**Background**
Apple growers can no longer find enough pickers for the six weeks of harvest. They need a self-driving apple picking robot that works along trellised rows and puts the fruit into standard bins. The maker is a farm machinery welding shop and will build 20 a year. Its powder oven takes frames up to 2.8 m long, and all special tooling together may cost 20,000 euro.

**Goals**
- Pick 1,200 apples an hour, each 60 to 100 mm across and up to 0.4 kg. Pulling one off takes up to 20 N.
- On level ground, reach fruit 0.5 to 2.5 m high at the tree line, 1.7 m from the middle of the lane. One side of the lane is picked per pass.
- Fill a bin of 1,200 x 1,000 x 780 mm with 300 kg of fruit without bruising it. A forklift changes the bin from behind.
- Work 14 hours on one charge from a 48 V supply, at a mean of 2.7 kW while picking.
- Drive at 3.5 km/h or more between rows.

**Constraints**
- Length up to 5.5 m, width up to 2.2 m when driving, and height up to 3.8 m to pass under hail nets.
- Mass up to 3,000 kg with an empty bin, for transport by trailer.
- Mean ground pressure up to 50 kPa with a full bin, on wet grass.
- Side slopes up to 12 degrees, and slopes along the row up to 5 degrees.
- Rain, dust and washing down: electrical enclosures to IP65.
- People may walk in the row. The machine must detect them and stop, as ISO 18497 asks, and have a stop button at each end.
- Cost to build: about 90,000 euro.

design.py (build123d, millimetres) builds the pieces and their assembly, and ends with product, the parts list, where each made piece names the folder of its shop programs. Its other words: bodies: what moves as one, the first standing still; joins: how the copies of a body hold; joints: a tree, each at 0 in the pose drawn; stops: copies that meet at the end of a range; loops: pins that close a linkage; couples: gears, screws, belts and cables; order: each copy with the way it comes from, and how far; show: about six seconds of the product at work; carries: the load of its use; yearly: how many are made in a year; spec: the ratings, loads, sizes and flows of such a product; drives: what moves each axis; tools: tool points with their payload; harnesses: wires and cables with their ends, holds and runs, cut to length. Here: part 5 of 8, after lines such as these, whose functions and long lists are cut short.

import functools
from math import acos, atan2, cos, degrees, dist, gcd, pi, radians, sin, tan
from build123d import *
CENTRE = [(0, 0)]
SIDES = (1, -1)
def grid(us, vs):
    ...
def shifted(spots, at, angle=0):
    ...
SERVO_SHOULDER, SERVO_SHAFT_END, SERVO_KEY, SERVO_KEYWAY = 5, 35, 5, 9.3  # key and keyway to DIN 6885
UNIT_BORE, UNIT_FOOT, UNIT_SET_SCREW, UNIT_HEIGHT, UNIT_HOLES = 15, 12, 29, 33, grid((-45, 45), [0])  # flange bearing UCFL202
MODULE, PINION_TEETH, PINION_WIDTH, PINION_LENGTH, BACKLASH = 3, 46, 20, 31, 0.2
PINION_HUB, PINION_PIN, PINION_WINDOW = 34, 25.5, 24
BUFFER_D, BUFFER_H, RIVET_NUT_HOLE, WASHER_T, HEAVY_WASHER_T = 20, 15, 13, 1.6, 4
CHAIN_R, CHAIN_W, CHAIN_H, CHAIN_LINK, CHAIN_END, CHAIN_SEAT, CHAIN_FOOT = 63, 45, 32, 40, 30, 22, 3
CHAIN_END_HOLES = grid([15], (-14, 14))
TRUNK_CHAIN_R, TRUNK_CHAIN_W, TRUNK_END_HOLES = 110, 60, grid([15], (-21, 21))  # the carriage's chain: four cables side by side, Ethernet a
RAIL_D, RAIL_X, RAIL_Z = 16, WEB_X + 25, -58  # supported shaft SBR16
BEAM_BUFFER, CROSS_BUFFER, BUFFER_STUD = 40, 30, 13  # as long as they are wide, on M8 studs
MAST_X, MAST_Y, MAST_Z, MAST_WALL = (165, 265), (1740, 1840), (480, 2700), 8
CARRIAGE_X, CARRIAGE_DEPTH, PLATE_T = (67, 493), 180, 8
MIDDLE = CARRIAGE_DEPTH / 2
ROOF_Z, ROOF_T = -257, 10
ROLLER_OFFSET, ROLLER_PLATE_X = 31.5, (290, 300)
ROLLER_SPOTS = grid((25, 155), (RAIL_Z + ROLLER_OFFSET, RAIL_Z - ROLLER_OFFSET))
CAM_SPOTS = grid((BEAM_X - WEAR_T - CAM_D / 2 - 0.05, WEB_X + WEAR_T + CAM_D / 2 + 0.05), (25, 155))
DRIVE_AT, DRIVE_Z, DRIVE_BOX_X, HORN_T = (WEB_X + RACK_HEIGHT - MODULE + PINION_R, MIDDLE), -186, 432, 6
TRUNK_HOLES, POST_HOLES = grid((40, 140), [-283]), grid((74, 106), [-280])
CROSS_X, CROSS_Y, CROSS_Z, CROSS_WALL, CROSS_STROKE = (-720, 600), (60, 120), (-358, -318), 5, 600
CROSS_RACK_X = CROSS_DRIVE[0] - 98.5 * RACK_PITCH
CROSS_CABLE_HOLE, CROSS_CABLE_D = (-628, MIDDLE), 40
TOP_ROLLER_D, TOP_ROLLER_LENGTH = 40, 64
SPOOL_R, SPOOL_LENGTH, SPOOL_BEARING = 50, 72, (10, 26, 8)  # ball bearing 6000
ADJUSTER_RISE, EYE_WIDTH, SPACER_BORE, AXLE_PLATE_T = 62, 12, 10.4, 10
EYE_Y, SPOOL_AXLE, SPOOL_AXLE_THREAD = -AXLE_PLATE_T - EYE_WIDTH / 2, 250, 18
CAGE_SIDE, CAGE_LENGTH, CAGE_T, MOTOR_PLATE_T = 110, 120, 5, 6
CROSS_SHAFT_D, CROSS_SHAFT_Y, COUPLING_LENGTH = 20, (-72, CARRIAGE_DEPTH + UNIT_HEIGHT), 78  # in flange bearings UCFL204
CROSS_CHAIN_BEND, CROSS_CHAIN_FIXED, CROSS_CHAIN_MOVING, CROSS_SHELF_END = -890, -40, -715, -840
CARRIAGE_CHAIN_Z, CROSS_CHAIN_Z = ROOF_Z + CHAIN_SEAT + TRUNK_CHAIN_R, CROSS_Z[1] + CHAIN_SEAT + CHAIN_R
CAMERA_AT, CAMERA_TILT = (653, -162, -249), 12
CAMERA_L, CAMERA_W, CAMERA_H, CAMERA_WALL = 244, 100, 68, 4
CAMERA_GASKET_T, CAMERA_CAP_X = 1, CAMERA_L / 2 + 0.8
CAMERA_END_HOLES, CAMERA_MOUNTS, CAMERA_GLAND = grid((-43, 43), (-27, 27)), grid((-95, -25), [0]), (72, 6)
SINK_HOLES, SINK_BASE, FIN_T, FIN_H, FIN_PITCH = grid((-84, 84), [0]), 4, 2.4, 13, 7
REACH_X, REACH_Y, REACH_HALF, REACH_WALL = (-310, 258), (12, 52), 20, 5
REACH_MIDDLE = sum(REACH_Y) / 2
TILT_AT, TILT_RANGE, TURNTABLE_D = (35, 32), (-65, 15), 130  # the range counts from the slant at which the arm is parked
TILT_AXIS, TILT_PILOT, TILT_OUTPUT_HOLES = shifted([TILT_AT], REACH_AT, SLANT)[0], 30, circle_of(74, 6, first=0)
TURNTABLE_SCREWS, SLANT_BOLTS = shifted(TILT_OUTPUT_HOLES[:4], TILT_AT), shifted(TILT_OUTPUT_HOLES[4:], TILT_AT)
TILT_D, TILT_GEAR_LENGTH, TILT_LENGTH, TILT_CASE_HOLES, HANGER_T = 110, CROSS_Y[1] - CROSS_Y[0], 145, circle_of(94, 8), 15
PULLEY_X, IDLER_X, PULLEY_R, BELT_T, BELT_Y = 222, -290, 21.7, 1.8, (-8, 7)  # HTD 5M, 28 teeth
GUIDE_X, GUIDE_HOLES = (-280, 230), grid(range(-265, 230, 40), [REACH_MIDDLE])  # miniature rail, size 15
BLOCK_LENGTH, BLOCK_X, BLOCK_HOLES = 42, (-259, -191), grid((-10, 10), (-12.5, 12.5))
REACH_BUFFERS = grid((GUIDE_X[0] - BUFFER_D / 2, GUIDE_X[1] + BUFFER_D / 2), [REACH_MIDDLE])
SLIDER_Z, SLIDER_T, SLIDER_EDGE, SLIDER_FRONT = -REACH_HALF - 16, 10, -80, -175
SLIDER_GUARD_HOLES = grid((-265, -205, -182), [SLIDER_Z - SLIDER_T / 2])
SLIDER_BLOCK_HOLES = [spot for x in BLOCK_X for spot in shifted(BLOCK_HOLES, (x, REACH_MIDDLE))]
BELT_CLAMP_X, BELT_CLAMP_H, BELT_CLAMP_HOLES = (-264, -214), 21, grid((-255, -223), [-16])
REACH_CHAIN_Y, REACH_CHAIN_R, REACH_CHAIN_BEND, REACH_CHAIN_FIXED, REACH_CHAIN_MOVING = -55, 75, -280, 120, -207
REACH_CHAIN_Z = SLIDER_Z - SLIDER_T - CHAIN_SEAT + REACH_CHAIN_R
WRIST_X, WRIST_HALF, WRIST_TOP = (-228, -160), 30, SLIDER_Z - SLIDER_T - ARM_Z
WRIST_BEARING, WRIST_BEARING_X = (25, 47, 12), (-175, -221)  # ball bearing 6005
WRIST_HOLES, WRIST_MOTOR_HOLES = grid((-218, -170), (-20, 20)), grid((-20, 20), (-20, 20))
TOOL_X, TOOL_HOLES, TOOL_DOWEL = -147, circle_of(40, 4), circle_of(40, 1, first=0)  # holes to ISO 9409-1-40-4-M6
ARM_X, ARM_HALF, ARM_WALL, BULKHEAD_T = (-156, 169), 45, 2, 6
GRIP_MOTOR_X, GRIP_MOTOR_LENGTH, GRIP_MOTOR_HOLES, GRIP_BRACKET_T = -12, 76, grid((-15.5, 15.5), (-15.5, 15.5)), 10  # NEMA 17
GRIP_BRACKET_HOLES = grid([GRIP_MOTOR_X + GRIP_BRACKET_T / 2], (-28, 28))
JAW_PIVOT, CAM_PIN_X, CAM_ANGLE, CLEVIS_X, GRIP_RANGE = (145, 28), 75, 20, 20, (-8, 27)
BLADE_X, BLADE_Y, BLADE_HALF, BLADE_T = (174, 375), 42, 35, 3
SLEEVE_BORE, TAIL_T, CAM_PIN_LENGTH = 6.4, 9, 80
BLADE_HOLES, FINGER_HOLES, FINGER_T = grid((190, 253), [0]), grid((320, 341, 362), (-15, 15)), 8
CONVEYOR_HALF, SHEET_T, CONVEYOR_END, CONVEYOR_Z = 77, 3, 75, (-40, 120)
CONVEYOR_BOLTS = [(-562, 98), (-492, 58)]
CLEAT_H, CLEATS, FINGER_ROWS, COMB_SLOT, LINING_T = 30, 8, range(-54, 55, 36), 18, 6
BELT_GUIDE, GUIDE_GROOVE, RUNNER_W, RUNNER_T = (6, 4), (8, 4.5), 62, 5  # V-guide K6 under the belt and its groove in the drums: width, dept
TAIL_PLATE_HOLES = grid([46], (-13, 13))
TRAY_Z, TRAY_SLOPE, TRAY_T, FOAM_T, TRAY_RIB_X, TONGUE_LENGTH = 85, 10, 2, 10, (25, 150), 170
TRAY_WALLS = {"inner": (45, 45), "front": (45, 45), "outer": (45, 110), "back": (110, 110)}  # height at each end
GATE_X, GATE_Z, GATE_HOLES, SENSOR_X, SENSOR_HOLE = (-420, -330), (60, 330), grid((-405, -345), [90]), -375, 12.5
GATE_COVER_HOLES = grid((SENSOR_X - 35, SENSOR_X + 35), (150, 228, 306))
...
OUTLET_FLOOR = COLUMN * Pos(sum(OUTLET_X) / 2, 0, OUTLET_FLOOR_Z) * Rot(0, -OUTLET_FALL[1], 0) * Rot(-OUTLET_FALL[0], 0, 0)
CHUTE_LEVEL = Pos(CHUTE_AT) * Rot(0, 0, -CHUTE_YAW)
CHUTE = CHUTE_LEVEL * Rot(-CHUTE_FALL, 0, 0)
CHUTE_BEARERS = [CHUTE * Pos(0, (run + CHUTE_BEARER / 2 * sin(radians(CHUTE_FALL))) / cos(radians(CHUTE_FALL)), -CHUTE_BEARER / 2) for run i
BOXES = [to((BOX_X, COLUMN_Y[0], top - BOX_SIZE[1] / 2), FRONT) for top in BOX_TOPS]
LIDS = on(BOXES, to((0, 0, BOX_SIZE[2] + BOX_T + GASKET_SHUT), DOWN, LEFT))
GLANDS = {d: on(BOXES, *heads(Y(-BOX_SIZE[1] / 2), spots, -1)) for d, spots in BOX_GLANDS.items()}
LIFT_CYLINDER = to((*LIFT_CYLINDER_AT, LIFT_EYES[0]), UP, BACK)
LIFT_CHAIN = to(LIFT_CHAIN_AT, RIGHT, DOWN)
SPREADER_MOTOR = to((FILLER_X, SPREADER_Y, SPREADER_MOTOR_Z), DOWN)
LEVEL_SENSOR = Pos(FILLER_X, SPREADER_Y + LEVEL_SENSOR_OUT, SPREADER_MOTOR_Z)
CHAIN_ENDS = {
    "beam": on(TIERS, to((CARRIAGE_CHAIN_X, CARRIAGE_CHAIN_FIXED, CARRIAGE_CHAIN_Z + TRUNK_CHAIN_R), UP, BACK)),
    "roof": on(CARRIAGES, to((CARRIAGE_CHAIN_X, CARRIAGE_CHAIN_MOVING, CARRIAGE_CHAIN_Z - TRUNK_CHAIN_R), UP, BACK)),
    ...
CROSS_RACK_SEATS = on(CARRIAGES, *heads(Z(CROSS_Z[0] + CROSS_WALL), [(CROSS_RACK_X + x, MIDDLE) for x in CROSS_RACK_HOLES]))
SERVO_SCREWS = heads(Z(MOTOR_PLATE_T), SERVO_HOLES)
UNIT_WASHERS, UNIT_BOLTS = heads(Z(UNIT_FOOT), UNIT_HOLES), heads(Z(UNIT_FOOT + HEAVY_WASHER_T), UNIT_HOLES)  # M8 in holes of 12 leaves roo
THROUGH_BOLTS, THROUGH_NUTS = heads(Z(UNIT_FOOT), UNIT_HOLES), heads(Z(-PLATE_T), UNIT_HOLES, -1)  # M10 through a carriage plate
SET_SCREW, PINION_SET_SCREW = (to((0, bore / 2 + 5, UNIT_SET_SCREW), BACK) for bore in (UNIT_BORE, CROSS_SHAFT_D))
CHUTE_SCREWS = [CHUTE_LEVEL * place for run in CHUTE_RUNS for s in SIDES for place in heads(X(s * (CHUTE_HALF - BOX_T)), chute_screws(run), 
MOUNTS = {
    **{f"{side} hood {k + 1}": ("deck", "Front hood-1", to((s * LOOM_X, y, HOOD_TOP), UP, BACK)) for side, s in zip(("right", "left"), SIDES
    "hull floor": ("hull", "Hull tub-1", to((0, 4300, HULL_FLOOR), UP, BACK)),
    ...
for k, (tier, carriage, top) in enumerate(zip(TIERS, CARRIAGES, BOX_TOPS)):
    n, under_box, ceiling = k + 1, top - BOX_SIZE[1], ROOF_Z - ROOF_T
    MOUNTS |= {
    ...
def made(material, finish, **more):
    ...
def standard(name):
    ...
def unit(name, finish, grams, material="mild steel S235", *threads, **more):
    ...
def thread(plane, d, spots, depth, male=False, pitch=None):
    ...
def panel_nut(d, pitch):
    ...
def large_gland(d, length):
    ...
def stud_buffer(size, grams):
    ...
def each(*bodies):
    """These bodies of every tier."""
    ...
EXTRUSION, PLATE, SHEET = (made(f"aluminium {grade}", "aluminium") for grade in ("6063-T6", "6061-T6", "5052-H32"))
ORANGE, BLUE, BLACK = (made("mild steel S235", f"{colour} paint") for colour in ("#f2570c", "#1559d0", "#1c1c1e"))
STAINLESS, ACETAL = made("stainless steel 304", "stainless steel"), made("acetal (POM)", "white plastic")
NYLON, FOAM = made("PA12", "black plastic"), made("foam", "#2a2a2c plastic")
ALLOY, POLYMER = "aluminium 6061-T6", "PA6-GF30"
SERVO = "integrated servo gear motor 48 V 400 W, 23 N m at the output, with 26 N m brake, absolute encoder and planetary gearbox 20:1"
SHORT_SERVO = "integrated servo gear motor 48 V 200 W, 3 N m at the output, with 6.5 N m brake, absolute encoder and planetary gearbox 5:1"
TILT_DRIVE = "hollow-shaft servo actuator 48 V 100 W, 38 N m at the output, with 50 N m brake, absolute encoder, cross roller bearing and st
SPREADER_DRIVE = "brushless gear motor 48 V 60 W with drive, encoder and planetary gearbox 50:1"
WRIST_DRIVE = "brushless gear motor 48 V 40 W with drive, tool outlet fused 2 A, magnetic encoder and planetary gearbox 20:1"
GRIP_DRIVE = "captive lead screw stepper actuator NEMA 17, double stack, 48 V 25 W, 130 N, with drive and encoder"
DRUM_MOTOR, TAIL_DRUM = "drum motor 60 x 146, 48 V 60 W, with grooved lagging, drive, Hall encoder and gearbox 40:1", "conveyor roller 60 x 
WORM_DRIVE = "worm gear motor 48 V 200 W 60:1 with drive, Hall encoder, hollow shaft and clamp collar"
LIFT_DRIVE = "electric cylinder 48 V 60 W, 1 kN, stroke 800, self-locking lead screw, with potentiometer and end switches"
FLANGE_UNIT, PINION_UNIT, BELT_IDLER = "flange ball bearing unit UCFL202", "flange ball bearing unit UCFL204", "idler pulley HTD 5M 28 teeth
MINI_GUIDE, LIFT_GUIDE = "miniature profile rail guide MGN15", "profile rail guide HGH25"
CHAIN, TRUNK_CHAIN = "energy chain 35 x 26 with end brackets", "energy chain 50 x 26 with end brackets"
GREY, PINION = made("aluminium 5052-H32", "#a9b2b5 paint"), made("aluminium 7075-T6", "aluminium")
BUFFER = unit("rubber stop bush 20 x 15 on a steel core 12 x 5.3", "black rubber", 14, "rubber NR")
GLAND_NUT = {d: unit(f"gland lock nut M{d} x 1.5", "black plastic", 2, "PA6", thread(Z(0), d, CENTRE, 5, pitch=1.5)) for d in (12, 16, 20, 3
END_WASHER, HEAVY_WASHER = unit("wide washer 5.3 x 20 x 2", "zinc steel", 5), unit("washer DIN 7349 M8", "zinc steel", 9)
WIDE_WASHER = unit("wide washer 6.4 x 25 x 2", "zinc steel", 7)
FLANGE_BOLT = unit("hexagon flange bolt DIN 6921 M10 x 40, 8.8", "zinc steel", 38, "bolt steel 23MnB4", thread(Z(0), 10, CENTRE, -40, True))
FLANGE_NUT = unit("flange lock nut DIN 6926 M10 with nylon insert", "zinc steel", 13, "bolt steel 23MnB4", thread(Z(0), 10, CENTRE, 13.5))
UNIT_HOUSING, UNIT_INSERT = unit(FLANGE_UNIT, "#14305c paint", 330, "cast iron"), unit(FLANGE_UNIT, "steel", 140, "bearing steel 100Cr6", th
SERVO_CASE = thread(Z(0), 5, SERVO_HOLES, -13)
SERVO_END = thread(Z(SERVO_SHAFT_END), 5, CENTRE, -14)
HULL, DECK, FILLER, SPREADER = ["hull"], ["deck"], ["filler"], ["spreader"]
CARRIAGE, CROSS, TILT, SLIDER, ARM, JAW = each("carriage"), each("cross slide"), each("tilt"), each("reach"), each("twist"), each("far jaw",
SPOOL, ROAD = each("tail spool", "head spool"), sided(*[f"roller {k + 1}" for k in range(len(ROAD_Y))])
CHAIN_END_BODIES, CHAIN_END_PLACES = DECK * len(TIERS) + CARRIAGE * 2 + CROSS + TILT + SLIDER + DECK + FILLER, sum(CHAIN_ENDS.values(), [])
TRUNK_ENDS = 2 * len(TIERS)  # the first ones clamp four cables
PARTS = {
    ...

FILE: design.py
    "Cable grommet": (CARRIAGE, unit("rubber grommet 15 x 20 x 8", "black rubber", 3, "rubber EPDM"), on(CARRIAGES, *heads(X(CARRIAGE_X[1] - PLATE_T / 2), TRUNK_HOLES))),
    "Horn": (CARRIAGE, PLATE, on(CARRIAGES, HERE, Pos(0, CARRIAGE_DEPTH - HORN_T, 0))),
    "Drive wall": (CARRIAGE, PLATE, CARRIAGES),
    "Drive plate": (CARRIAGE, PLATE, CARRIAGES),
    "Roller plate": (CARRIAGE, PLATE, CARRIAGES),
    "Cage side": (CARRIAGE, SHEET, on(CROSS_AXES, *[Rot(0, 90 * k, 0) for k in range(4)])),
    "Cage flange": (CARRIAGE, PLATE, on(CROSS_AXES, Pos(0, -CAGE_LENGTH - MOTOR_PLATE_T, 0))),
    "Adjuster bracket": (CARRIAGE, SHEET, on(ADJUSTERS, Pos(0, 0, ADJUSTER_RISE))),
    "Camera arm": (CARRIAGE, PLATE, on(CAMERAS, Pos(0, -CAMERA_AT[1], 0))),
    "Grooved roller": (CARRIAGE, unit("grooved track roller bearing LFR5204-16 on a threaded hub", "steel", 230, "bearing steel 100Cr6", thread(Z(12), 10, CENTRE, -22)), on(CARRIAGES, *heads(X(RAIL_X), ROLLER_SPOTS))),
    "Grooved roller bolt": (CARRIAGE, standard("ISO4017 M10x30"), on(CARRIAGES, *heads(X(ROLLER_PLATE_X[1]), ROLLER_SPOTS))),
    "Cam follower": (CARRIAGE, unit("needle cam follower bearing KRE19 with eccentric collar", "steel", 32, "bearing steel 100Cr6", thread(Z(-ROOF_T), 8, CENTRE, -10, True)), on(CARRIAGES, *heads(Z(ROOF_Z), CAM_SPOTS))),
    "Cam follower nut": (CARRIAGE, standard("ISO7040 M8"), on(CARRIAGES, *heads(Z(ROOF_Z - ROOF_T), CAM_SPOTS, -1))),
    "Carriage servo": (CARRIAGE, unit(SERVO, "#15171c paint", 2900, ALLOY, SERVO_CASE), CARRIAGE_SERVOS),
    "Carriage servo shaft": (each("carriage pinion"), unit(SERVO, "steel", 100, "steel C45", SERVO_END), CARRIAGE_SHAFTS),
    "Carriage servo screw": (CARRIAGE, standard("ISO4762 M5x16"), on(CARRIAGE_SERVOS, *SERVO_SCREWS)),
    "Carriage pinion": (each("carriage pinion"), PINION, on(CARRIAGE_SHAFTS, to((0, 0, SERVO_SHOULDER + PINION_LENGTH), DOWN))),
    "Pinion washer": (each("carriage pinion"), END_WASHER, on(CARRIAGE_SHAFTS, Pos(0, 0, SERVO_SHOULDER + PINION_LENGTH))),
    "Pinion screw with thread lock": (each("carriage pinion"), standard("ISO4762 M5x12"), on(CARRIAGE_SHAFTS, Pos(0, 0, SERVO_SHOULDER + PINION_LENGTH + 2))),
    "Cross servo": (CARRIAGE, unit(SERVO, "#15171c paint", 2900, ALLOY, SERVO_CASE), CROSS_SERVOS),
    "Cross servo shaft": (each("cross pinion"), unit(SERVO, "steel", 100, "steel C45", SERVO_END), CROSS_SERVOS),
    "Cross servo screw": (CARRIAGE, standard("ISO4762 M5x16"), on(CROSS_SERVOS, *SERVO_SCREWS)),
    "Coupling": (each("cross pinion"), unit("jaw coupling size 24, 55 x 78, 60 N m, with keyed clamp hubs 14 and 20", "aluminium", 330, ALLOY), on(CROSS_SERVOS, Pos(0, 0, SERVO_SHOULDER + 1))),
    "Cross shaft": (each("cross pinion"), STAINLESS, CROSS_SHAFTS),
    "Cross shaft key": (each("cross pinion"), unit("parallel key DIN 6885 A 6 x 6 x 25", "steel", 7, "steel C45"), CROSS_SHAFTS),
    "Cross pinion": (each("cross pinion"), PINION, CROSS_PINIONS),
    "Cross pinion pin": (each("cross pinion"), standard("ISO2338 6x32"), on(CROSS_PINIONS, to((16, 0, PINION_PIN), LEFT))),
    "Pinion bearing": (CARRIAGE, UNIT_HOUSING | {"bought": PINION_UNIT}, PINION_HOUSINGS),
    "Pinion bearing insert": (each("cross pinion"), unit(PINION_UNIT, "steel", 130, "bearing steel 100Cr6", thread(Y(CROSS_SHAFT_D / 2), 5, [(0, UNIT_SET_SCREW)], 5)), PINION_UNITS),
    "Pinion bearing set screw": (each("cross pinion"), standard("ISO4026 M5x5"), on(PINION_UNITS, PINION_SET_SCREW)),
    "Pinion bearing bolt": (CARRIAGE, FLANGE_BOLT, on(PINION_HOUSINGS, *THROUGH_BOLTS)),
    "Pinion bearing nut": (CARRIAGE, FLANGE_NUT, on(PINION_HOUSINGS, *THROUGH_NUTS)),
    "Roller bearing": (CARRIAGE, UNIT_HOUSING, ROLLER_UNITS),
    "Roller bearing insert": (each("top roller"), UNIT_INSERT, ROLLER_UNITS),
    "Roller bearing set screw": (each("top roller"), standard("ISO4026 M5x5"), on(ROLLER_UNITS, SET_SCREW)),
    "Roller bearing bolt": (CARRIAGE, FLANGE_BOLT, on(ROLLER_UNITS, *THROUGH_BOLTS)),
    "Roller bearing nut": (CARRIAGE, FLANGE_NUT, on(ROLLER_UNITS, *THROUGH_NUTS)),
    "Top roller shaft": (each("top roller"), STAINLESS, on(TOP_ROLLERS, Pos(0, 0, -MIDDLE - UNIT_HEIGHT))),
    "Top roller": (each("top roller"), ACETAL, TOP_ROLLERS),
    "Top roller sleeve": (each("top roller"), unit("spacer sleeve 15.2 x 20 x 60", "aluminium", 22, ALLOY), on(on(TOP_ROLLERS, Rot(0, 180, 0), HERE), Pos(0, 0, TOP_ROLLER_LENGTH / 2))),
    "Spool": (SPOOL, ACETAL, SPOOL_AXES),
    "Spool bearing outer ring": (SPOOL, {"bought": "BEARING 6000"}, on(SPOOL_ENDS, Pos(0, 0, SPOOL_LENGTH / 2 - SPOOL_BEARING[2]))),
    "Spool bearing inner ring": (CARRIAGE, {"bought": "BEARING 6000"}, on(SPOOL_ENDS, Pos(0, 0, SPOOL_LENGTH / 2 - SPOOL_BEARING[2]))),
    "Spool inner spacer": (CARRIAGE, STAINLESS, on(SPOOL_AXES, Pos(0, 0, SPOOL_BEARING[2] - SPOOL_LENGTH / 2))),
    "Spool outer spacer": (CARRIAGE, STAINLESS, on(SPOOL_ENDS, Pos(0, 0, SPOOL_LENGTH / 2))),
    "Spool axle plate": (CARRIAGE, PLATE, ADJUSTERS),
    "Eye bolt": (CARRIAGE, unit("eye bolt DIN 444 M10 x 95", "zinc steel", 70, "bolt steel 23MnB4", thread(Z(95), 10, CENTRE, -50, True)), EYE_BOLTS),
    "Adjuster nut": (CARRIAGE, standard("ISO7040 M10"), on(EYE_BOLTS, Pos(0, 0, ADJUSTER_RISE + 4))),
    "Adjuster lock nut": (CARRIAGE, standard("ISO4035 M10"), on(EYE_BOLTS, to((0, 0, ADJUSTER_RISE), DOWN))),
    "Spool axle": (CARRIAGE, STAINLESS | {"threads": [end for s in SIDES for end in thread(Z(s * SPOOL_AXLE / 2), 10, CENTRE, -s * SPOOL_AXLE_THREAD, True)]}, SPOOL_AXES),
    "Spool axle nut": (CARRIAGE, standard("ISO7040 M10"), on(SPOOL_ENDS, Pos(0, 0, MIDDLE + AXLE_PLATE_T + EYE_WIDTH))),
    "Chain post": (CARRIAGE, SHEET, CARRIAGES),
    "Chain post screw with thread lock": (CARRIAGE, standard("ISO4762 M6x12"), on(CARRIAGES, *heads(X(CARRIAGE_X[0] - 5), POST_HOLES, -1))),
    # cameras
    "Camera case": (CARRIAGE, made("aluminium 6063-T6", "#d9e0e6 paint"), CAMERAS),
    "Camera heat sink": (CARRIAGE, EXTRUSION, SINKS),
    "Heat sink screw": (CARRIAGE, standard("ISO7380 M4x16"), on(SINKS, *heads(Z(SINK_BASE), SINK_HOLES))),
    "Camera gasket": (CARRIAGE, made("rubber EPDM", "black rubber"), on(CAMERAS, Pos(-CAMERA_L / 2 - CAMERA_GASKET_T, 0, 0), Pos(CAMERA_L / 2, 0, 0))),
    "Camera back": (CARRIAGE, EXTRUSION, on(CAMERAS, to((-CAMERA_CAP_X, 0, 0), LEFT, UP))),
    "Camera back screw": (CARRIAGE, standard("ISO7380 M4x12"), on(CAMERAS, *heads(X(-CAMERA_CAP_X - SINK_BASE), CAMERA_END_HOLES, -1))),
    "Camera bezel": (CARRIAGE, made("PA12", "#efe8d4 plastic"), on(CAMERAS, Pos(CAMERA_CAP_X, 0, 0))),
    "Camera bezel screw": (CARRIAGE, standard("ISO7380 M4x16"), on(CAMERAS, *heads(X(CAMERA_CAP_X + 8), CAMERA_END_HOLES))),
    "Camera window": (CARRIAGE, unit("hard-coated polycarbonate window 80 x 29 x 2", "clear", 6, "PC"), on(CAMERAS, Pos(CAMERA_CAP_X, 0, 0))),
    "Camera module": (CARRIAGE, unit("stereo depth camera with lamp and vision processor, 48 V 15 W", "black paint", 420, ALLOY, thread(Z(CAMERA_WALL - CAMERA_H / 2), 4, SINK_HOLES, 10)), CAMERAS),
    "Camera gland": (CARRIAGE, {"bought": "GLAND M16", "finish": "light grey plastic"}, CAMERA_GLANDS),
    "Camera spacer": (CARRIAGE, EXTRUSION, on(CAMERAS, *heads(Y(CAMERA_W / 2), CAMERA_MOUNTS))),
    "Camera screw": (CARRIAGE, standard("ISO4762 M6x120"), on(CAMERAS, *heads(Y(-CAMERA_AT[1]), CAMERA_MOUNTS))),
    # cross slides and reach units
    "Cross rail": (CROSS, EXTRUSION, CARRIAGES),
    "Cross chain shelf": (CROSS, PLATE, CARRIAGES),
    "Cross rack": (CROSS, ACETAL, on(CARRIAGES, to((CROSS_RACK_X, MIDDLE, CROSS_Z[0]), DOWN))),
    "Cross rack washer": (CROSS, standard("ISO7089 M6"), CROSS_RACK_SEATS),
    "Cross rack screw with thread lock": (CROSS, standard("ISO4762 M6x20"), on(CROSS_RACK_SEATS, Pos(0, 0, WASHER_T))),
    "Cross rail grommet": (CROSS, unit("rubber grommet 35 x 40 x 5", "black rubber", 4, "rubber EPDM"), on(CARRIAGES, Pos(*CROSS_CABLE_HOLE, CROSS_Z[1] - CROSS_WALL / 2))),
    "Cross buffer lug": (CROSS, PLATE, CROSS_BUFFERS),
    "Cross buffer": (CROSS, stud_buffer(CROSS_BUFFER, 42), on(CROSS_BUFFERS, to((0, 0, 0), LEFT))),
    "Tilt hanger": (CROSS, PLATE, CARRIAGES),
    "Tilt actuator": (CROSS, unit(TILT_DRIVE, "#15171c paint", 2100, ALLOY, thread(Z(-TILT_GEAR_LENGTH), 5, TILT_CASE_HOLES, 12)), TILT_ACTUATORS),
    "Tilt actuator output": (TILT, unit(TILT_DRIVE, "steel", 700, "steel C45", thread(Z(0), 6, TILT_OUTPUT_HOLES, -14)), on(REACHES, *heads(Y(CROSS_Y[0]), [TILT_AT], -1))),
    "Tilt actuator screw": (CROSS, standard("ISO4762 M5x25"), on(TILT_ACTUATORS, *heads(Z(-TILT_GEAR_LENGTH - HANGER_T), TILT_CASE_HOLES, -1))),
    "Slant plate": (TILT, PLATE, REACHES),
    "Slant bolt": (TILT, standard("ISO4762 M6x25"), on(REACHES, *heads(Y(REACH_Y[1] - REACH_WALL), SLANT_BOLTS, -1))),
    "Turntable screw": (TILT, standard("ISO4762 M6x20"), on(REACHES, *heads(Y(REACH_Y[1]), TURNTABLE_SCREWS, -1))),
    "Reach beam": (TILT, EXTRUSION, REACHES),
    "Reach end plate": (TILT, PLATE, REACHES),
    "Reach motor plate": (TILT, PLATE, REACHES),
    "Reach chain bracket": (TILT, SHEET, REACHES),
    "Reach guide rail": (TILT, unit(MINI_GUIDE, "steel", 540, "stainless steel 420"), on(REACHES, to((GUIDE_X[0], REACH_MIDDLE, -REACH_HALF), DOWN))),
    "Reach guide screw": (TILT, standard("ISO4762 M3x10"), on(REACHES, *heads(Z(-REACH_HALF - 5.5), GUIDE_HOLES, -1))),
    "Reach buffer": (TILT, BUFFER, on(REACHES, *heads(Z(-REACH_HALF), REACH_BUFFERS, -1))),
    "Reach buffer screw": (TILT, standard("ISO7380 M5x20"), on(REACHES, *heads(Z(-REACH_HALF - BUFFER_H), REACH_BUFFERS, -1))),

    "Reach servo": (TILT, unit(SHORT_SERVO, "#15171c paint", 1600, ALLOY, SERVO_CASE), REACH_SERVOS),
    "Reach servo encoder cap": (TILT, unit(SHORT_SERVO, "#aab2bd paint", 90, ALLOY), REACH_SERVOS),
    "Reach servo shaft": (each("reach pulley"), unit(SHORT_SERVO, "steel", 100, "steel C45", SERVO_END), REACH_SERVOS),
    "Reach servo screw": (TILT, standard("ISO4762 M5x16"), on(REACH_SERVOS, *SERVO_SCREWS)),
    "Reach pulley": (each("reach pulley"), unit("pulley HTD 5M 28 teeth with keyway and clamp hub", "aluminium", 80, ALLOY), REACH_SERVOS),
    "Reach idler": (each("reach idler"), unit(BELT_IDLER, "aluminium", 80, ALLOY), IDLERS),
    "Reach idler hub": (TILT, unit(BELT_IDLER, "steel", 35), IDLERS),
    "Reach idler screw": (TILT, standard("ISO4762 M8x80"), on(IDLERS, Pos(0, 0, 12.5))),
    "Reach idler sleeve": (TILT, unit("spacer sleeve 8.4 x 20 x 30", "aluminium", 21, ALLOY), on(REACHES, *heads(Y(REACH_Y[0] + REACH_WALL), [(IDLER_X, 0)]))),
    "Reach idler washer": (TILT, HEAVY_WASHER, on(REACHES, *heads(Y(REACH_Y[1]), [(IDLER_X, 0)]))),
    "Reach idler nut": (TILT, standard("ISO7040 M8"), on(REACHES, *heads(Y(REACH_Y[1] + HEAVY_WASHER_T), [(IDLER_X, 0)]))),
    "Reach belt": (TILT, unit("open-ended toothed belt HTD 5M 1165 x 15", "black rubber", 70, "rubber CR"), REACHES),
    "Reach guide block": (SLIDER, unit(MINI_GUIDE, "steel", 60, "stainless steel 420", thread(Z(16), 3, BLOCK_HOLES, -4)), on(REACHES, *heads(Z(-REACH_HALF), grid(BLOCK_X, [REACH_MIDDLE]), -1))),
    "Slider plate": (SLIDER, PLATE, REACHES),
    "Slider guard": (SLIDER, SHEET, REACHES),
    "Slider guard screw": (SLIDER, standard("ISO7380 M4x12"), on(REACHES, *heads(Y(SLIDER_EDGE - SHEET_T), SLIDER_GUARD_HOLES, -1))),
    "Slider washer": (SLIDER, standard("ISO7089 M3"), on(REACHES, *heads(Z(SLIDER_Z - SLIDER_T), SLIDER_BLOCK_HOLES, -1))),
    "Slider screw": (SLIDER, standard("ISO4762 M3x14"), on(REACHES, *heads(Z(SLIDER_Z - SLIDER_T - 0.5), SLIDER_BLOCK_HOLES, -1))),
    "Belt clamp": (SLIDER, NYLON, REACHES),
    "Belt clamp screw": (SLIDER, standard("ISO4762 M4x30"), on(REACHES, *heads(Z(SLIDER_Z + BELT_CLAMP_H), BELT_CLAMP_HOLES))),
    # wrists and grippers
    "Wrist housing": (SLIDER, PLATE, ARMS),
    "Wrist housing screw": (SLIDER, standard("ISO7380 M5x20"), on(ARMS, *heads(Z(WRIST_TOP + SLIDER_T), WRIST_HOLES))),
    "Wrist bearing outer ring": (SLIDER, {"bought": "BEARING 6005"}, on(ARMS, *[to((x, 0, 0), RIGHT) for x in WRIST_BEARING_X])),
    "Wrist bearing inner ring": (ARM, {"bought": "BEARING 6005"}, on(ARMS, *[to((x, 0, 0), RIGHT) for x in WRIST_BEARING_X])),
    "Wrist spacer": (SLIDER, PLATE, on(ARMS, to((WRIST_BEARING_X[0], 0, 0), LEFT))),
    "Wrist motor": (SLIDER, unit(WRIST_DRIVE, "#15171c paint", 430, ALLOY), WRIST_MOTORS),
    "Wrist motor shaft": (ARM, unit(WRIST_DRIVE, "steel", 16, "steel C45"), WRIST_MOTORS),
    "Wrist motor screw": (SLIDER, standard("ISO7380 M4x16"), on(WRIST_MOTORS, *heads(Z(-6), WRIST_MOTOR_HOLES, -1))),
    "Wrist shaft": (ARM, made("stainless steel 303", "stainless steel"), TOOL_FLANGES),
    "Wrist circlip": (ARM, unit("circlip DIN 471 25 x 1.2", "blackened steel", 2, "spring steel", flexible=True), on(ARMS, to((WRIST_BEARING_X[1], 0, 0), LEFT))),
    "Tool dowel": (ARM, standard("ISO2338 6x12"), on(TOOL_FLANGES, *heads(Z(-7), TOOL_DOWEL))),
    "Tool screw": (ARM, standard("ISO4762 M6x16"), on(TOOL_FLANGES, *heads(Z(BULKHEAD_T), TOOL_HOLES))),
    "Arm bulkhead": (ARM, PLATE, TOOL_FLANGES),
    "Arm tube": (ARM, EXTRUSION, ARMS),
    "Grip bracket": (ARM, PLATE, ARMS),
    "Grip bracket screw": (ARM, standard("ISO7380 M4x12"), on(ARMS, *heads(Z(-ARM_HALF), GRIP_BRACKET_HOLES, -1))),
    "Grip motor": (ARM, unit(GRIP_DRIVE, "black paint", 450, ALLOY, thread(Z(0), 3, GRIP_MOTOR_HOLES, -4.5)), GRIP_MOTORS),
    "Grip motor screw": (ARM, standard("ISO4762 M3x14"), on(GRIP_MOTORS, *heads(Z(GRIP_BRACKET_T), GRIP_MOTOR_HOLES))),
    "Grip rod": (each("grip"), unit(GRIP_DRIVE, "stainless steel", 30, "stainless steel 303", thread(Z(CLEVIS_X - GRIP_MOTOR_X), 4, CENTRE, 10, True)), GRIP_MOTORS),
    "Clevis": (each("grip"), NYLON, ARMS),
    "Clevis insert": (each("grip"), {"bought": "INSERT M4x8"}, on(ARMS, to((CLEVIS_X, 0, 0), LEFT))),
    "Cam pin": (each("grip"), standard("ISO2338 6x80"), on(ARMS, Pos(CAM_PIN_X, 0, -CAM_PIN_LENGTH / 2))),
    "Jaw sleeve": (ARM, STAINLESS, on(JAW_PIVOTS, Pos(0, 0, ARM_WALL - ARM_HALF))),
    "Jaw pivot screw": (ARM, standard("ISO4762 M6x100"), on(JAW_PIVOTS, Pos(0, 0, ARM_HALF))),
    "Jaw pivot nut": (ARM, standard("ISO7040 M6"), on(JAW_PIVOTS, to((0, 0, -ARM_HALF), DOWN))),
    "Jaw root": (JAW, NYLON, JAWS),
    "Jaw insert": (JAW, {"bought": "INSERT M6x12"}, on(JAWS, *heads(Y(BLADE_Y - BLADE_T), BLADE_HOLES))),
    "Jaw blade": (JAW, SHEET, JAWS),
    "Jaw blade washer": (JAW, WIDE_WASHER, on(JAWS, *heads(Y(BLADE_Y), BLADE_HOLES[1:]))),
    "Jaw blade screw": (JAW, standard("ISO7380 M6x20"), on(JAWS, *heads(Y(BLADE_Y), BLADE_HOLES[:1]), *heads(Y(BLADE_Y + 2), BLADE_HOLES[1:]))),
    "Finger": (JAW, NYLON, JAWS),
    "Finger screw": (JAW, standard("ISO7380 M4x16"), on(JAWS, *heads(Y(BLADE_Y + FINGER_T), FINGER_HOLES))),
    "Finger nut": (JAW, standard("ISO10511 M4"), on(JAWS, *heads(Y(BLADE_Y - BLADE_T), FINGER_HOLES, -1))),
    "Finger cup": (JAW, made("silicone", "#e9eef0 plastic"), JAWS),
    "Carriage chain loop": (CARRIAGE[::2], unit(TRUNK_CHAIN, "black plastic", 310, POLYMER), CARRIAGE_CHAINS[::2]),
    "Carriage chain strand": (DECK, unit(TRUNK_CHAIN, "black plastic", 590, POLYMER), CARRIAGE_CHAINS[::2]),
    "Middle carriage chain loop": (CARRIAGE[1:2], unit(TRUNK_CHAIN, "black plastic", 350, POLYMER), CARRIAGE_CHAINS[1:2]),
    "Middle carriage chain strand": (DECK, unit(TRUNK_CHAIN, "black plastic", 550, POLYMER), CARRIAGE_CHAINS[1:2]),
    "Cross chain loop": (CROSS, unit(CHAIN, "black plastic", 330, POLYMER), on(CARRIAGES, Pos(CROSS_CHAIN_BEND, MIDDLE, CROSS_CHAIN_Z))),
    "Cross chain strand": (CARRIAGE, unit(CHAIN, "black plastic", 330, POLYMER), CHAIN_ENDS["post"]),
    "Reach chain loop": (SLIDER, unit(CHAIN, "black plastic", 155, POLYMER), on(REACHES, Pos(REACH_CHAIN_BEND, REACH_CHAIN_Y, REACH_CHAIN_Z))),
    "Reach chain strand": (TILT, unit(CHAIN, "black plastic", 205, POLYMER), CHAIN_ENDS["bracket"]),
    "Filler chain loop": (DECK, unit(CHAIN, "black plastic", 235, POLYMER), [LIFT_CHAIN]),
    "Filler chain strand": (FILLER, unit(CHAIN, "black plastic", 380, POLYMER), CHAIN_ENDS["filler"]),
    "Trunk chain end": (CHAIN_END_BODIES[:TRUNK_ENDS], unit(TRUNK_CHAIN, "black plastic", 32, POLYMER), CHAIN_END_PLACES[:TRUNK_ENDS]),
    "Chain end": (CHAIN_END_BODIES[TRUNK_ENDS:], unit(CHAIN, "black plastic", 25, POLYMER), CHAIN_END_PLACES[TRUNK_ENDS:]),
    "Chain end screw": (CHAIN_END_BODIES, standard("ISO7380 M5x8"), [end * head for k, end in enumerate(CHAIN_END_PLACES) for head in heads(Z(CHAIN_FOOT - CHAIN_SEAT), TRUNK_END_HOLES if k < TRUNK_ENDS else CHAIN_END_HOLES)]),
    "Tie mount": ([body for body, _, _ in MOUNTS.values()], unit("bonded cable tie mount 28 x 28", "black plastic", 2, "PA6"), [place for _, _, place in MOUNTS.values()]),
    # tier conveyors
    "Conveyor side": (DECK, SHEET, on(CONVEYORS, Pos(0, -CONVEYOR_HALF - SHEET_T, 0), Pos(0, CONVEYOR_HALF, 0))),
    "Conveyor bed": (DECK, SHEET, CONVEYORS),
    "Bed runner": (DECK, SHEET, on(CONVEYORS, *[Pos(0, s * (GUIDE_GROOVE[0] + RUNNER_W) / 2, 0) for s in SIDES])),
    "Conveyor end": (DECK, SHEET, CONVEYORS),
    "Conveyor lining": (DECK, FOAM, on(CONVEYORS, Pos(0, -CONVEYOR_HALF, 0), Pos(0, CONVEYOR_HALF - LINING_T, 0))),
    "Feed comb": (DECK, SHEET, TONGUES),
    "Feed comb pad": (DECK, FOAM, TONGUES),
    "Ramp comb": (DECK, SHEET, RAMPS),
    "Ramp comb pad": (DECK, FOAM, RAMPS),
    "Conveyor bolt with thread lock": (DECK, standard("ISO4017 M8x16"), on(CONVEYORS, *heads(Y(CONVEYOR_HALF), CONVEYOR_BOLTS, -1))),
    "Tray rib": (DECK, SHEET, on(TONGUES, *[Pos(x, 0, 0) for x in TRAY_RIB_X])),
    "Catch tray": (DECK, SHEET, TRAYS),
    "Tray pad": (DECK, FOAM, TRAYS),
    "Tray inner lining": (DECK, FOAM, on(TRAYS, tray_wall("inner").location)),
    "Tray front lining": (DECK, FOAM, on(TRAYS, tray_wall("front").location)),
    "Tray outer lining": (DECK, FOAM, on(TRAYS, tray_wall("outer").location)),
    "Tray back lining": (DECK, FOAM, on(TRAYS, tray_wall("back").location)),
    "Drum motor": (DECK, unit(DRUM_MOTOR, "steel", 900, "steel C45", *[thread(Z(s * CONVEYOR_HALF), 12, CENTRE, s * 19, True) for s in SIDES]), DRUMS),
    "Drum motor shell": (each("belt drum"), unit(DRUM_MOTOR, "stainless steel", 500, "stainless steel 304"), DRUMS),
    "Drum nut": (DECK, standard("ISO7040 M12"), on(DRUMS, *DRUM_ENDS)),
    "Tail drum axle": (DECK, unit(TAIL_DRUM, "steel", 260, "steel C45", *[thread(Z(s * CONVEYOR_HALF), 8, CENTRE, -s * 18) for s in SIDES]), TAIL_DRUMS),
    "Tail drum": (each("tail drum"), unit(TAIL_DRUM, "stainless steel", 350, "stainless steel 304"), TAIL_DRUMS),
    "Tail plate": (DECK, SHEET, on(CONVEYORS, Pos(0, -CONVEYOR_HALF - 2 * SHEET_T, 0), Pos(0, CONVEYOR_HALF + SHEET_T, 0))),
    "Tail plate screw": (DECK, standard("ISO7380 M5x10"), on(CONVEYORS, *[place for s in SIDES for place in heads(Y(s * (CONVEYOR_HALF + 2 * SHEET_T)), TAIL_PLATE_HOLES, s)])),
    "Tail plate nut": (DECK, standard("CLINCH M5"), on(CONVEYORS, *[place for s in SIDES[::-1] for place in heads(Y(s * CONVEYOR_HALF), TAIL_PLATE_HOLES, -s)])),
    "Tail drum bolt with thread lock": (DECK, standard("ISO4017 M8x20"), on(on(TAIL_DRUMS, *DRUM_ENDS), Pos(0, 0, SHEET_T))),
    "Tier belt": (DECK, unit("fingered conveyor belt 1010 x 140 with V-guide K6 and hinge lacing", "black rubber", 475, "TPU"), CONVEYORS),
    "Counting gate": (DECK, SHEET, CONVEYORS),
    "Gate screw": (DECK, standard("ISO7380 M5x12"), on(CONVEYORS, *[place for s in SIDES for place in heads(Y(s * CONVEYOR_HALF), GATE_HOLES, -s)])),
    "Gate nut": (DECK, standard("ISO7040 M5"), on(CONVEYORS, *[place for s in SIDES for place in heads(Y(s * (CONVEYOR_HALF + SHEET_T + BOX_T)), GATE_HOLES, s)])),
    "Gate cover": (DECK, SHEET, GATE_FRONTS),
    "Gate cover screw": (DECK, standard("ISO7380 M4x12"), on(GATE_FRONTS, *heads(Y(-BOX_T), GATE_COVER_HOLES, -1))),
    "Gate cover nut": (DECK, standard("CLINCH M4"), on(GATE_FRONTS, *heads(Y(BOX_T), GATE_COVER_HOLES))),
    "Fruit sensor": (DECK, unit("photoelectric sensor M12, 10 to 55 V", "nickel", 25, "brass C360", thread(Z(0), 12, CENTRE, -25, True, 1)), FRUIT_SENSORS),
    "Sensor nut": (DECK, panel_nut(12, 1), on(FRUIT_SENSORS, to((0, 0, -BOX_T), DOWN))),
    # elevator and chute
    "Column front": (DECK, SHEET, [Pos(COLUMN_X, COLUMN_Y[0], 0)]),
    "Column back": (DECK, SHEET, [Pos(COLUMN_X, COLUMN_Y[1] - SHEET_T, 0)]),
    "Column clinch nut": (DECK, standard("CLINCH M6"), heads(Y(COLUMN_Y[1] - SHEET_T), shifted(COLUMN_BOLTS, (COLUMN_X, 0)), -1)),
    "Box clinch nut": (DECK, standard("CLINCH M5"), on(BOXES, *heads(Z(-SHEET_T), BOX_HOLES, -1))),
    "Column inlet side": (DECK, SHEET, [COLUMN * Pos(COLUMN_R - SHEET_T, 0, 0)]),
    "Inlet lip": (DECK, SHEET, INLET_LIPS),
    "Inlet lip pad": (DECK, FOAM, on(INLET_LIPS, Rot(0, -INLET_FLARE, 0) * to((0, 0, -INLET_KNEE - INLET_PAD / 2), LEFT))),
    "Column outlet side": (DECK, SHEET, [COLUMN * Pos(-COLUMN_R, 0, 0)]),
    "Column crown": (DECK, SHEET, [COLUMN * Pos(0, 0, ELEVATOR_Z[1])]),
    "Outlet hood": (DECK, SHEET, [COLUMN]),
    "Outlet floor": (DECK, SHEET, [OUTLET_FLOOR]),
    "Outlet floor pad": (DECK, FOAM, [OUTLET_FLOOR]),
    "Outlet hood pad": (DECK, FOAM, [COLUMN * to((OUTLET_X[0], 0, sum(OUTLET_Z) / 2), LEFT)]),
    "Bearing pad": (DECK, PLATE, PADS[2:3]),
    "Head frame": (DECK, PLATE, PADS[3:]),
    "Motor pad": (DECK, PLATE, [MOTOR_PAD]),
    "Motor pad screw": (DECK, standard("ISO4762 M6x20"), on([WORM], *heads(Z(0), HEAD_HOLES))),
    "Foot bearing pad": (DECK, PLATE, PADS[:2]),
    "Column screw": (DECK, standard("ISO4762 M6x12"), heads(Y(MAST_Y[0] + 4), shifted(COLUMN_BOLTS, (COLUMN_X, 0)))),
    "Elevator bearing": (DECK, UNIT_HOUSING, ELEVATOR_UNITS),
    "Elevator bearing insert": (["elevator foot", "elevator foot", "elevator"], UNIT_INSERT, ELEVATOR_UNITS),
    "Elevator bearing set screw": (["elevator foot", "elevator foot", "elevator"], standard("ISO4026 M5x5"), on(ELEVATOR_UNITS, SET_SCREW)),
    "Elevator bearing washer": (DECK, HEAVY_WASHER, on(ELEVATOR_UNITS, *UNIT_WASHERS)),
    "Take-up washer": (DECK, standard("ISO7089 M8"), on(PADS[:3], *heads(Z(-SHEET_T), UNIT_HOLES, -1))),
    "Take-up bolt": (DECK, standard("ISO4017 M8x40"), on(ELEVATOR_UNITS, *UNIT_BOLTS)),
    "Take-up nut": (DECK, standard("ISO7040 M8"), on(PADS[:3], *heads(Z(-SHEET_T - WASHER_T), UNIT_HOLES, -1))),
    "Elevator drum": (["elevator foot", "elevator"], ACETAL, ELEVATOR_DRUMS),
    "Elevator drum pin": (["elevator foot", "elevator"], standard("ISO2338 5x40"), on(ELEVATOR_DRUMS, to((20, 0, DRUM_PIN), LEFT))),
    "Elevator foot shaft": (["elevator foot"], STAINLESS, [ELEVATOR_DRUMS[0] * Pos(0, 0, -ELEVATOR_SHAFT[1])]),
    "Elevator head shaft": (["elevator"], STAINLESS, [ELEVATOR_DRUMS[1] * Pos(0, 0, -ELEVATOR_SHAFT[0])]),
    "Elevator gearmotor": (DECK, unit(WORM_DRIVE, "#1d2c44 paint", 3600, ALLOY), [WORM]),
    "Elevator gearmotor output": (["elevator"], unit(WORM_DRIVE, "steel", 400, "steel C45"), [WORM * Pos(0, 0, 1)]),
    "Elevator gearmotor screw": (DECK, standard("ISO4017 M6x16"), on([WORM], *heads(Z(8), WORM_HOLES))),
    "Elevator belt": (DECK, unit("flighted elevator belt 6135 x 120 with hinge lacing", "black rubber", 6300, "TPU"), [COLUMN]),
    "Chute": (DECK, SHEET, [CHUTE]),
    "Chute liner": (DECK, FOAM, [CHUTE]),
    "Chute wall liner": (DECK, FOAM, [CHUTE * place for s in SIDES for place in heads(X(s * (CHUTE_HALF - BOX_T)), [(CHUTE_LENGTH / 2, BOX_T + FOAM_T + CHUTE_BAFFLE_H / 2)], -s)]),
    "Chute baffle": (DECK, FOAM, [CHUTE * Pos(0, y, BOX_T + FOAM_T + CHUTE_BAFFLE_H / 2) * Rot(0, 180 * k, 0) * Pos(BOX_T + LINING_T - CHUTE_HALF, 0, 0) for k, y in enumerate(CHUTE_BAFFLE_Y)]),
    "Short chute post": (DECK, EXTRUSION, [CHUTE_LEVEL]),
    "Stub chute post": (DECK, EXTRUSION, [CHUTE_LEVEL]),
    "Upper chute bearer": (DECK, EXTRUSION, CHUTE_BEARERS[:1]),
    "Long chute post": (DECK, ORANGE, [CHUTE_LEVEL]),
    "Left chute post": (DECK, ORANGE, [CHUTE_LEVEL]),
    "Lower chute bearer": (DECK, ORANGE, CHUTE_BEARERS[1:]),
    "Chute washer": (DECK, WIDE_WASHER, CHUTE_SCREWS),
    "Chute screw": (DECK, standard("ISO7380 M6x55"), on(CHUTE_SCREWS, Pos(0, 0, WIDE_WASHER_T))),
    "Chute post sleeve": (DECK, unit("spacer sleeve 6.6 x 12 x 34", "aluminium", 7, ALLOY), on(CHUTE_SCREWS, to((0, 0, -3 - BOX_T), DOWN))),
    "Chute nut": (DECK, standard("ISO7040 M6"), on(CHUTE_SCREWS, to((0, 0, -40 - BOX_T), DOWN))),
    # tier boxes
    "Tier box": (DECK, GREY, BOXES),
    "Tier box top": (DECK, GREY, on(BOXES, ends(BOX_SIZE[1])[1])),
    "Tier box bottom": (DECK, GREY, on(BOXES, ends(BOX_SIZE[1])[0])),
    "Tier lid clinch nut": (DECK, standard("CLINCH M4"), on(BOXES, *[place for s in SIDES for place in heads(X(s * (BOX_SIZE[0] / 2 - BOX_T)), LID_HOLES, -s)])),
    "Tier box washer": (DECK, unit("bonded washer M5 with NBR lip", "zinc steel", 0.4), on(BOXES, *heads(Z(BOX_T), BOX_HOLES))),
    "Tier box screw": (DECK, standard("ISO7380 M5x10"), on(BOXES, *heads(Z(BOX_T + 1), BOX_HOLES))),
    "Tier box lid": (DECK, GREY, LIDS),
    "Tier lid end": (DECK, GREY, on(LIDS, *ends(BOX_SIZE[1] + LID_LAP[1]))),
    "Tier box gasket": (DECK, FOAM, LIDS),
    "Tier lid screw": (DECK, standard("ISO7380 M4x12"), on(BOXES, *[place for s in SIDES for place in heads(X(s * (BOX_SIZE[0] / 2 + BOX_T + LID_PLAY[0])), LID_HOLES, s)])),
    "Box gland": (DECK, {"bought": "GLAND M16", "finish": "black plastic"}, [place for k, place in enumerate(GLANDS[16]) if k % 3 < 2]),
    "Arm feed gland": (DECK, {"bought": "GLAND M16", "finish": "light grey plastic"}, GLANDS[16][2::3]),
    "Thin box gland": (DECK, {"bought": "GLAND M12", "finish": "black plastic"}, GLANDS[12]),
    "Box gland nut": (DECK, GLAND_NUT[16], on(GLANDS[16], to((0, 0, -BOX_T), DOWN))),
    "Thin box gland nut": (DECK, GLAND_NUT[12], on(GLANDS[12], to((0, 0, -BOX_T), DOWN))),
    "Feed gland": (DECK, large_gland(20, 8), GLANDS[20]),
    "Feed gland nut": (DECK, GLAND_NUT[20], on(GLANDS[20], to((0, 0, -BOX_T), DOWN))),
    "Board standoff": (DECK, standard("STANDOFF M3x10"), on(BOXES, *heads(Z(0), BOARD_HOLES))),
    "Tier board": (DECK, made("FR4", "green plastic"), on(BOXES, Pos(0, 0, BOARD_LIFT))),
    "Board screw": (DECK, standard("ISO4762 M3x6"), on(BOXES, *heads(Z(BOARD_LIFT + 1.6), BOARD_HOLES))),
    # bin filler
    "Lift rail seat": (DECK, PLATE, [HERE]),
    "Lift guide rail": (DECK, unit(LIFT_GUIDE, "steel", 3100, "stainless steel 420"), [to((LIFT_X, LIFT_SEAT_Y, LIFT_RAIL_Z[0]), FRONT, UP)]),
    "Lift guide screw": (DECK, standard("ISO4762 M6x30"), heads(Y(LIFT_SEAT_Y - 13), LIFT_RAIL_HOLES, -1)),
    "Lift buffer": (DECK, BUFFER, heads(Y(LIFT_SEAT_Y), LIFT_BUFFERS, -1)),
    "Lift buffer screw": (DECK, standard("ISO7380 M5x20"), heads(Y(LIFT_SEAT_Y - BUFFER_H), LIFT_BUFFERS, -1)),
    "Lift guide block": (FILLER, unit(LIFT_GUIDE, "steel", 510, "stainless steel 420", thread(Z(LIFT_BLOCK_H), 6, LIFT_BLOCK_HOLES, -8)), [to((LIFT_X, LIFT_SEAT_Y, z), FRONT, UP) for z in LIFT_BLOCK_Z]),
    "Lift plate": (FILLER, PLATE, [HERE]),
    "Lift dog": (FILLER, PLATE, [HERE]),
    "Lift plate grommet": (FILLER, unit("rubber grommet 45 x 50 x 15", "black rubber", 9, "rubber EPDM"), heads(Y(LIFT_PLATE_Y - LIFT_PLATE_T / 2), [LIFT_CABLE_HOLE])),
    "Lift plate screw": (FILLER, standard("ISO4762 M6x22"), heads(Y(LIFT_PLATE_Y - LIFT_PLATE_T), LIFT_PLATE_HOLES, -1)),
    "Filler chain lug": (FILLER, PLATE, on(CHAIN_ENDS["filler"], Pos(15, 4, -CHAIN_SEAT - 6))),
    "Boom": (FILLER, EXTRUSION, [HERE]),
    "Boom lug": (FILLER, PLATE, [Pos(x, 0, 0) for x in LIFT_LUG_X]),
    "Lift cylinder": (DECK, unit(LIFT_DRIVE, "#26282b paint", 4400, ALLOY), [LIFT_CYLINDER]),
    "Lift cylinder rod": (FILLER, unit(LIFT_DRIVE, "stainless steel", 1200, "stainless steel 304"), [LIFT_CYLINDER]),
    "Lift cylinder shim": (DECK, unit(f"laminated shim washer 12.2 x 24 x {LIFT_SHIM_T}, peeled to fit", "steel", 5, "stainless steel 304"),
                           [place for s in SIDES for place in heads(X(LIFT_CYLINDER_AT[0] + s * LIFT_FORK / 2), [(LIFT_CYLINDER_AT[1], LIFT_EYES[0])], -s)]),
    "Lift cylinder bolt": (DECK + FILLER, unit(f"shoulder screw ISO 7379 12 x {LIFT_SHOULDER}, M10", "zinc steel", 70, "bolt steel 23MnB4", thread(Z(-LIFT_SHOULDER), 10, CENTRE, -16, True)), heads(X(LIFT_LUG_X[0]), grid(LIFT_CYLINDER_AT[1:], LIFT_EYES), -1)),
    "Lift cylinder nut": (DECK + FILLER, standard("ISO7040 M10"), heads(X(LIFT_LUG_X[0] + LIFT_SHOULDER), grid(LIFT_CYLINDER_AT[1:], LIFT_EYES))),
    "Filler channel": (FILLER, SHEET, on([Pos(FILLER_X, 0, sum(FILLER_Z) / 2)], HERE, Rot(0, 180, 0))),
    "Filler liner": (FILLER, FOAM, [to((FILLER_X, FILLER_Y[1] - SHEET_T, sum(FILLER_Z) / 2), FRONT)]),
    "Right baffle": (FILLER, FOAM, [Pos(FILLER_X + FILLER_HALF - SHEET_T - LINING_T, FILLER_Y[1] - SHEET_T - LINER_T - BAFFLE_DEPTH, z) for z in BAFFLE_Z[::2]]),
    "Left baffle": (FILLER, FOAM, [Pos(FILLER_X - FILLER_HALF + SHEET_T + LINING_T, FILLER_Y[1] - SHEET_T - LINER_T - BAFFLE_DEPTH, z) for z in BAFFLE_Z[1::2]]),
    "Filler side liner": (FILLER, FOAM, [place for s in SIDES for place in heads(X(FILLER_X + s * (FILLER_HALF - SHEET_T)), [(FILLER_Y[1] - SHEET_T - LINER_T - BAFFLE_DEPTH / 2, sum(FILLER_Z) / 2)], -s)]),
    "Filler brush": (FILLER, unit("strip brush 900 x 120", "black plastic", 400, "PA6", thread(X(0), 5, [(0, z - BRUSH_HOLES[1][1]) for _, z in BRUSH_HOLES], -11)), on([Pos(FILLER_X, *BRUSH_HOLES[1])], Pos(FILLER_HALF - SHEET_T, 0, 0), TURNED * Pos(FILLER_HALF - SHEET_T, 0, 0))),
    "Brush screw": (FILLER, standard("ISO7380 M5x12"), [place for s in SIDES for place in heads(X(FILLER_X + s * FILLER_HALF), BRUSH_HOLES, s)]),
    "Spreader bracket": (FILLER, SHEET, [Pos(FILLER_X, SPREADER_Y, SPREADER_MOTOR_Z)]),
    "Level sensor": (FILLER, unit("ultrasonic level sensor M18, 65 to 1000 mm, CAN, 10 to 55 V", "nickel", 45, "brass C360", thread(Z(0), LEVEL_SENSOR_D, CENTRE, -14, True, 1)), [LEVEL_SENSOR]),
    "Spreader motor": (FILLER, unit(SPREADER_DRIVE, "#15171c paint", 1490, ALLOY, SERVO_CASE), [SPREADER_MOTOR]),
    "Spreader motor shaft": (SPREADER, unit(SPREADER_DRIVE, "steel", 100, "steel C45", SERVO_END), [SPREADER_MOTOR]),
    "Spreader motor screw": (FILLER, standard("ISO4762 M5x16"), on([SPREADER_MOTOR], *SERVO_SCREWS)),
    "Spreader hub": (SPREADER, PLATE, [SPREADER_MOTOR]),
    "Spreader tube": (SPREADER, EXTRUSION, [Pos(FILLER_X, SPREADER_Y, SPREADER_Z + SHEET_T)]),
    "Spreader washer": (SPREADER, END_WASHER, [SPREADER_MOTOR * Pos(0, 0, SERVO_SHAFT_END + 1)]),
    "Spreader screw with thread lock": (SPREADER, standard("ISO4762 M5x12"), [SPREADER_MOTOR * Pos(0, 0, SERVO_SHAFT_END + 3)]),
    "Spreader disc": (SPREADER, SHEET, [Pos(FILLER_X, SPREADER_Y, SPREADER_Z)]),
    "Spreader cushion": (SPREADER, FOAM, [Pos(FILLER_X, SPREADER_Y, SPREADER_Z - LINER_T)]),
    "Spreader mat": (SPREADER, FOAM, [Pos(FILLER_X, SPREADER_Y, SPREADER_Z + SHEET_T)]),

    "Spreader pad": (SPREADER, FOAM, [Pos(FILLER_X, SPREADER_Y, SPREADER_Z + SHEET_T + LINER_T)]),
}
# A part that serves in several places is one item to buy or make.
SHARED = {
    "Bolt M8x16 with thread lock": ("Hull lid screw with thread lock", "Hatch screw with thread lock", "Conveyor bolt with thread lock"),
    "Bolt M8x20 with thread lock": ("Battery bolt", "Tail drum bolt with thread lock"),
    "Bolt M10x30": ("Stub bolt", "Grooved roller bolt"),
    "Bolt M16x35 with thread lock": ("Axle bolt with thread lock", "Main box bolt with thread lock"),
    "Bolt M16x45 with thread lock": ("Stand bolt with thread lock", "Adapter bolt with thread lock"),
    "Bearing bolt": ("Pinion bearing bolt", "Roller bearing bolt"),
    "Bearing nut": ("Pinion bearing nut", "Roller bearing nut"),
    "Bearing set screw": ("Pinion bearing set screw", "Roller bearing set screw", "Elevator bearing set screw"),
    "Cap screw M3x14": ("Slider screw", "Grip motor screw"),
    "Cap screw M6x12 with thread lock": ("Chain post screw with thread lock", "Column screw"),
    "Cap screw M6x16": ("Inverter screw", "Controller screw", "Tool screw"),
    "Cap screw M6x20 with thread lock": ("Front scanner screw", "Cross rack screw with thread lock", "Turntable screw", "Motor pad screw"),
    "Cap screw M12x45": ("Sprocket bolt", "Flange bolt"),
    "Servo screw": ("Carriage servo screw", "Cross servo screw", "Reach servo screw", "Spreader motor screw"),
    "Shaft end screw with thread lock": ("Pinion screw with thread lock", "Spreader screw with thread lock"),
    "Button screw M4x12": ("Terminal cover screw", "Main lid screw", "Round rail screw", "Camera back screw", "Slider guard screw", "Grip bracket screw", "Gate cover screw", "Tier lid screw"),
    "Button screw M4x16": ("Heat sink screw", "Camera bezel screw", "Wrist motor screw", "Finger screw"),
    "Button screw M5x10": ("Front radar screw", "Tail plate screw", "Tier box screw"),
    "Button screw M5x12": ("Hood screw", "Gate screw", "Brush screw"),
    "Button screw M5x20": ("Reach buffer screw", "Wrist housing screw", "Lift buffer screw"),
    "Button screw M6x20": ("Beam rack screw", "Jaw blade screw"),
    "Lock nut M6": ("Jaw pivot nut", "Chute nut"),
    "Lock nut M8": ("Cam follower nut", "Reach idler nut", "Take-up nut"),
    "Lock nut M10": ("Adjuster nut", "Spool axle nut", "Lift cylinder nut"),
    "Lock nut M12": ("Flange nut", "Drum nut"),
    "Lid clinch nut": ("Main lid clinch nut", "Tier lid clinch nut", "Gate cover nut"),
    "Clinch nut M5": ("Tail plate nut", "Box clinch nut"),
    "Clinch nut M6": ("Main box clinch nut", "Column clinch nut"),
    "Rivet nut": ("Stub rivet nut", "Bumper rivet nut", "Scanner rivet nut"),
    "Wide washer M5": ("Hood washer", "Pinion washer", "Spreader washer"),
    "Wide washer M6": ("Jaw blade washer", "Chute washer"),
    "Heavy washer": ("Hull lid spacer", "Hatch spacer", "Reach idler washer", "Elevator bearing washer"),
    "Gland M16": ("Box gland",),
    "Gland nut M16": ("Box gland nut",),
    "Narrow gland M16": ("Camera gland", "Arm feed gland"),
    "Roller bearing": ("Roller bearing", "Elevator bearing"),
    "Roller bearing insert": ("Roller bearing insert", "Elevator bearing insert"),
    "Slide buffer": ("Reach buffer", "Lift buffer"),
    "Rack servo": ("Carriage servo", "Cross servo"),
    "Rack servo shaft": ("Carriage servo shaft", "Cross servo shaft"),
    "Bearing pad": ("Bearing pad", "Foot bearing pad"),
    "Spreader mat": ("Spreader cushion", "Spreader mat"),
}
ITEM_OF = {name: name for name in PARTS} | {use: item for item, uses in SHARED.items() for use in uses}
ITEMS, PLACES, COPIES = {}, {}, {}
for name, (_, entry, places) in PARTS.items():
    item = ITEM_OF[name]
    before = PLACES.get(item, [])
    ITEMS[item], PLACES[item], COPIES[name] = entry, before + list(places), [f"{item}-{len(before) + k + 1}" for k in range(len(places))]


# ================================================================ joins, joints and drives
def of(name, share=0, shares=1):
    """The copies of a piece, or one of several equal shares of them."""
    count = len(COPIES[name]) // shares
    return COPIES[name][share * count:(share + 1) * count]


def joined(kind, first, *others, sets=None):
    """Joins the copies of one piece to those of others, set by set."""
    counts = {other: sets or gcd(len(of(first)), len(of(other))) for other in others}
    return [[a, b, kind] for other, n in counts.items() for k in range(n) for a in of(first, k, n) for b in of(other, k, n)]


weld = functools.partial(joined, "weld")
BODIES = {}
for name, (bodies, _, _) in PARTS.items():
    for k, body in enumerate(bodies):
        BODIES.setdefault(body, []).extend(of(name, k, len(bodies)))


def chain_end(where, tier=0):
    """The chain end bracket at that place, and its screws."""
    k = sum(len(places) for places in list(CHAIN_ENDS.values())[:list(CHAIN_ENDS).index(where)]) + tier
    return (of("Trunk chain end") + of("Chain end"))[k], of("Chain end screw", k, len(CHAIN_END_BODIES))


DECK_ROWS = (PIVOT_Y[0], *ADAPTER_ROWS, STAND_ROW, *MAIN_BOX_ROWS)
TRAY_LININGS = [f"Tray {which} lining" for which in TRAY_WALLS]
JOINS = [
    # steel frames: MAG fillet welds
    *weld("Hull tub", "Hull front", "Hull rear", "Hull rib", "Frame tie"), *weld("Hull front", "Stud doubler"), *weld("Track frame plate", "Track frame top", "Jack wall"),
    *[[tie, plate, "weld"] for k, plate in enumerate(("Track frame plate-1", "Track frame plate-4")) for tie in of("Frame tie", k, 2)],
    *weld("Hull tub", "Hull end rib", "Hull end rail", "Hull middle rail"), *weld("Hull end rail", "Hull end rib"), *weld("Hull front", "Scanner plate"),
    *[[plate, copy, "weld"] for k, plate in enumerate(("Hull front-1", "Hull rear-1")) for copy in of("Hull end rib", k, 2) + of("Hull end rail", k, 2)],
    *[[lug, "Hull end rail-1", "weld"] for lug in of("Lashing lug")], ["Hull front-1", "Pivot boss-1", "weld"], ["Hull rear-1", "Pivot boss-2", "weld"],
    *[[stud, plate, "weld"] for stud, doubler in zip(of("Level stud"), of("Stud doubler")) for plate in ("Hull front-1", doubler)],
    *[[stud, ear, "weld"] for k, stud in enumerate(of("Level stud", 1, 2)) for ear in of("Level ear", k, 2)], *weld("Deck side", "Level ear"),
    *weld("Deck side", "Deck beam", "Deck rear beam", sets=1),
    *[[boss, f"Deck beam-{DECK_ROWS.index(y) + 1}", "weld"] for boss, (_, y) in zip(of("Deck boss"), ADAPTER_BOLTS + STAND_BOLTS + MAIN_BOX_BOLTS)],
    *[[lug, "Deck beam-1", "weld"] for lug in of("Front pivot lug")], *weld("Rear pivot lug", "Deck rear beam"),
    *weld("Stand rail", "Stand post", "Stand cross rail", "Bin stop", "Stand ledge", "Stand strut", "Guard post"), *weld("Stand post", "Stand foot"),
    *[[guide, f"Stand {'ledge' if k % 4 > 1 else 'rail'}-{k // 4 + 1}", "weld"] for k, guide in enumerate(of("Bin guide"))],
    *weld("Bumper", "Stand strut", "Guard strut", "Bumper stub"), *weld("Guard rail", "Guard strut", "Guard post"), *weld("Bumper stub", "Stub plate"),
    *weld("Console", "Console top"), ["Console-1", "Stand rail-1", "weld"],
    *weld("Base beam", "Side arm", "Skid", "Tower leg", "Lift foot lug"), *weld("Skid", "Skid plate", "Tower leg"), *weld("Tower leg", "Tower collar"),
    ["Arm lug-1", "Side arm-1", "weld"], ["Arm lug-2", "Base beam-1", "weld"], ["Tower leg-1", "Tower rib-1", "weld"], ["Tower leg-2", "Tower rib-4", "weld"],
    *[[shell, rib, "weld"] for k in range(4) for shell in of("Tower shell", k, 4) for rib in of("Tower rib", k // 2, 2)[k % 2:k % 2 + 2]],
    *[[beam, f"Tower shell-{k}", "weld"] for beam in ("Portal beam-1", "Portal web-1") for k in (2, 6)],
    *weld("Portal web", "Portal beam", "Portal web rib", "Portal chain lug"), *weld("Portal beam", "Long chute post"), ["Lift post-1", "Tower rib-3", "weld"], *weld("Lift post", "Lift post cap"),
    ["Outrigger-1", "Base beam-1", "weld"], ["Outrigger-2", "Portal beam-1", "weld"], *weld("Outrigger", "Outrigger flange"),
    ["Left chute post-1", "Tower rib-6", "weld"], *weld("Lower chute bearer", "Long chute post", "Left chute post"),
    # aluminium frames: TIG fillet and slot welds
    *weld("Beam tube", "Under tube", "Upright", "Beam web", "Beam cap", "Root gusset", "Root web"), *weld("Under tube", "Beam web", "Root web"), *weld("Chain shelf", "Beam tube", "Root gusset"),
    *[[copy, "Upright-1", "weld"] for copy in of("Front buffer seat") + of("Stop plate")], *[[copy, "Upright-2", "weld"] for copy in of("Rear buffer seat") + of("Root gusset")],
    *weld("Mast", "Beam tube", "Under tube", "Root gusset", "Root web", "Mast flange", "Column stay"), ["Column stay-3", "Short chute post-1", "weld"],
    *weld("Upper chute bearer", "Short chute post", "Stub chute post"),
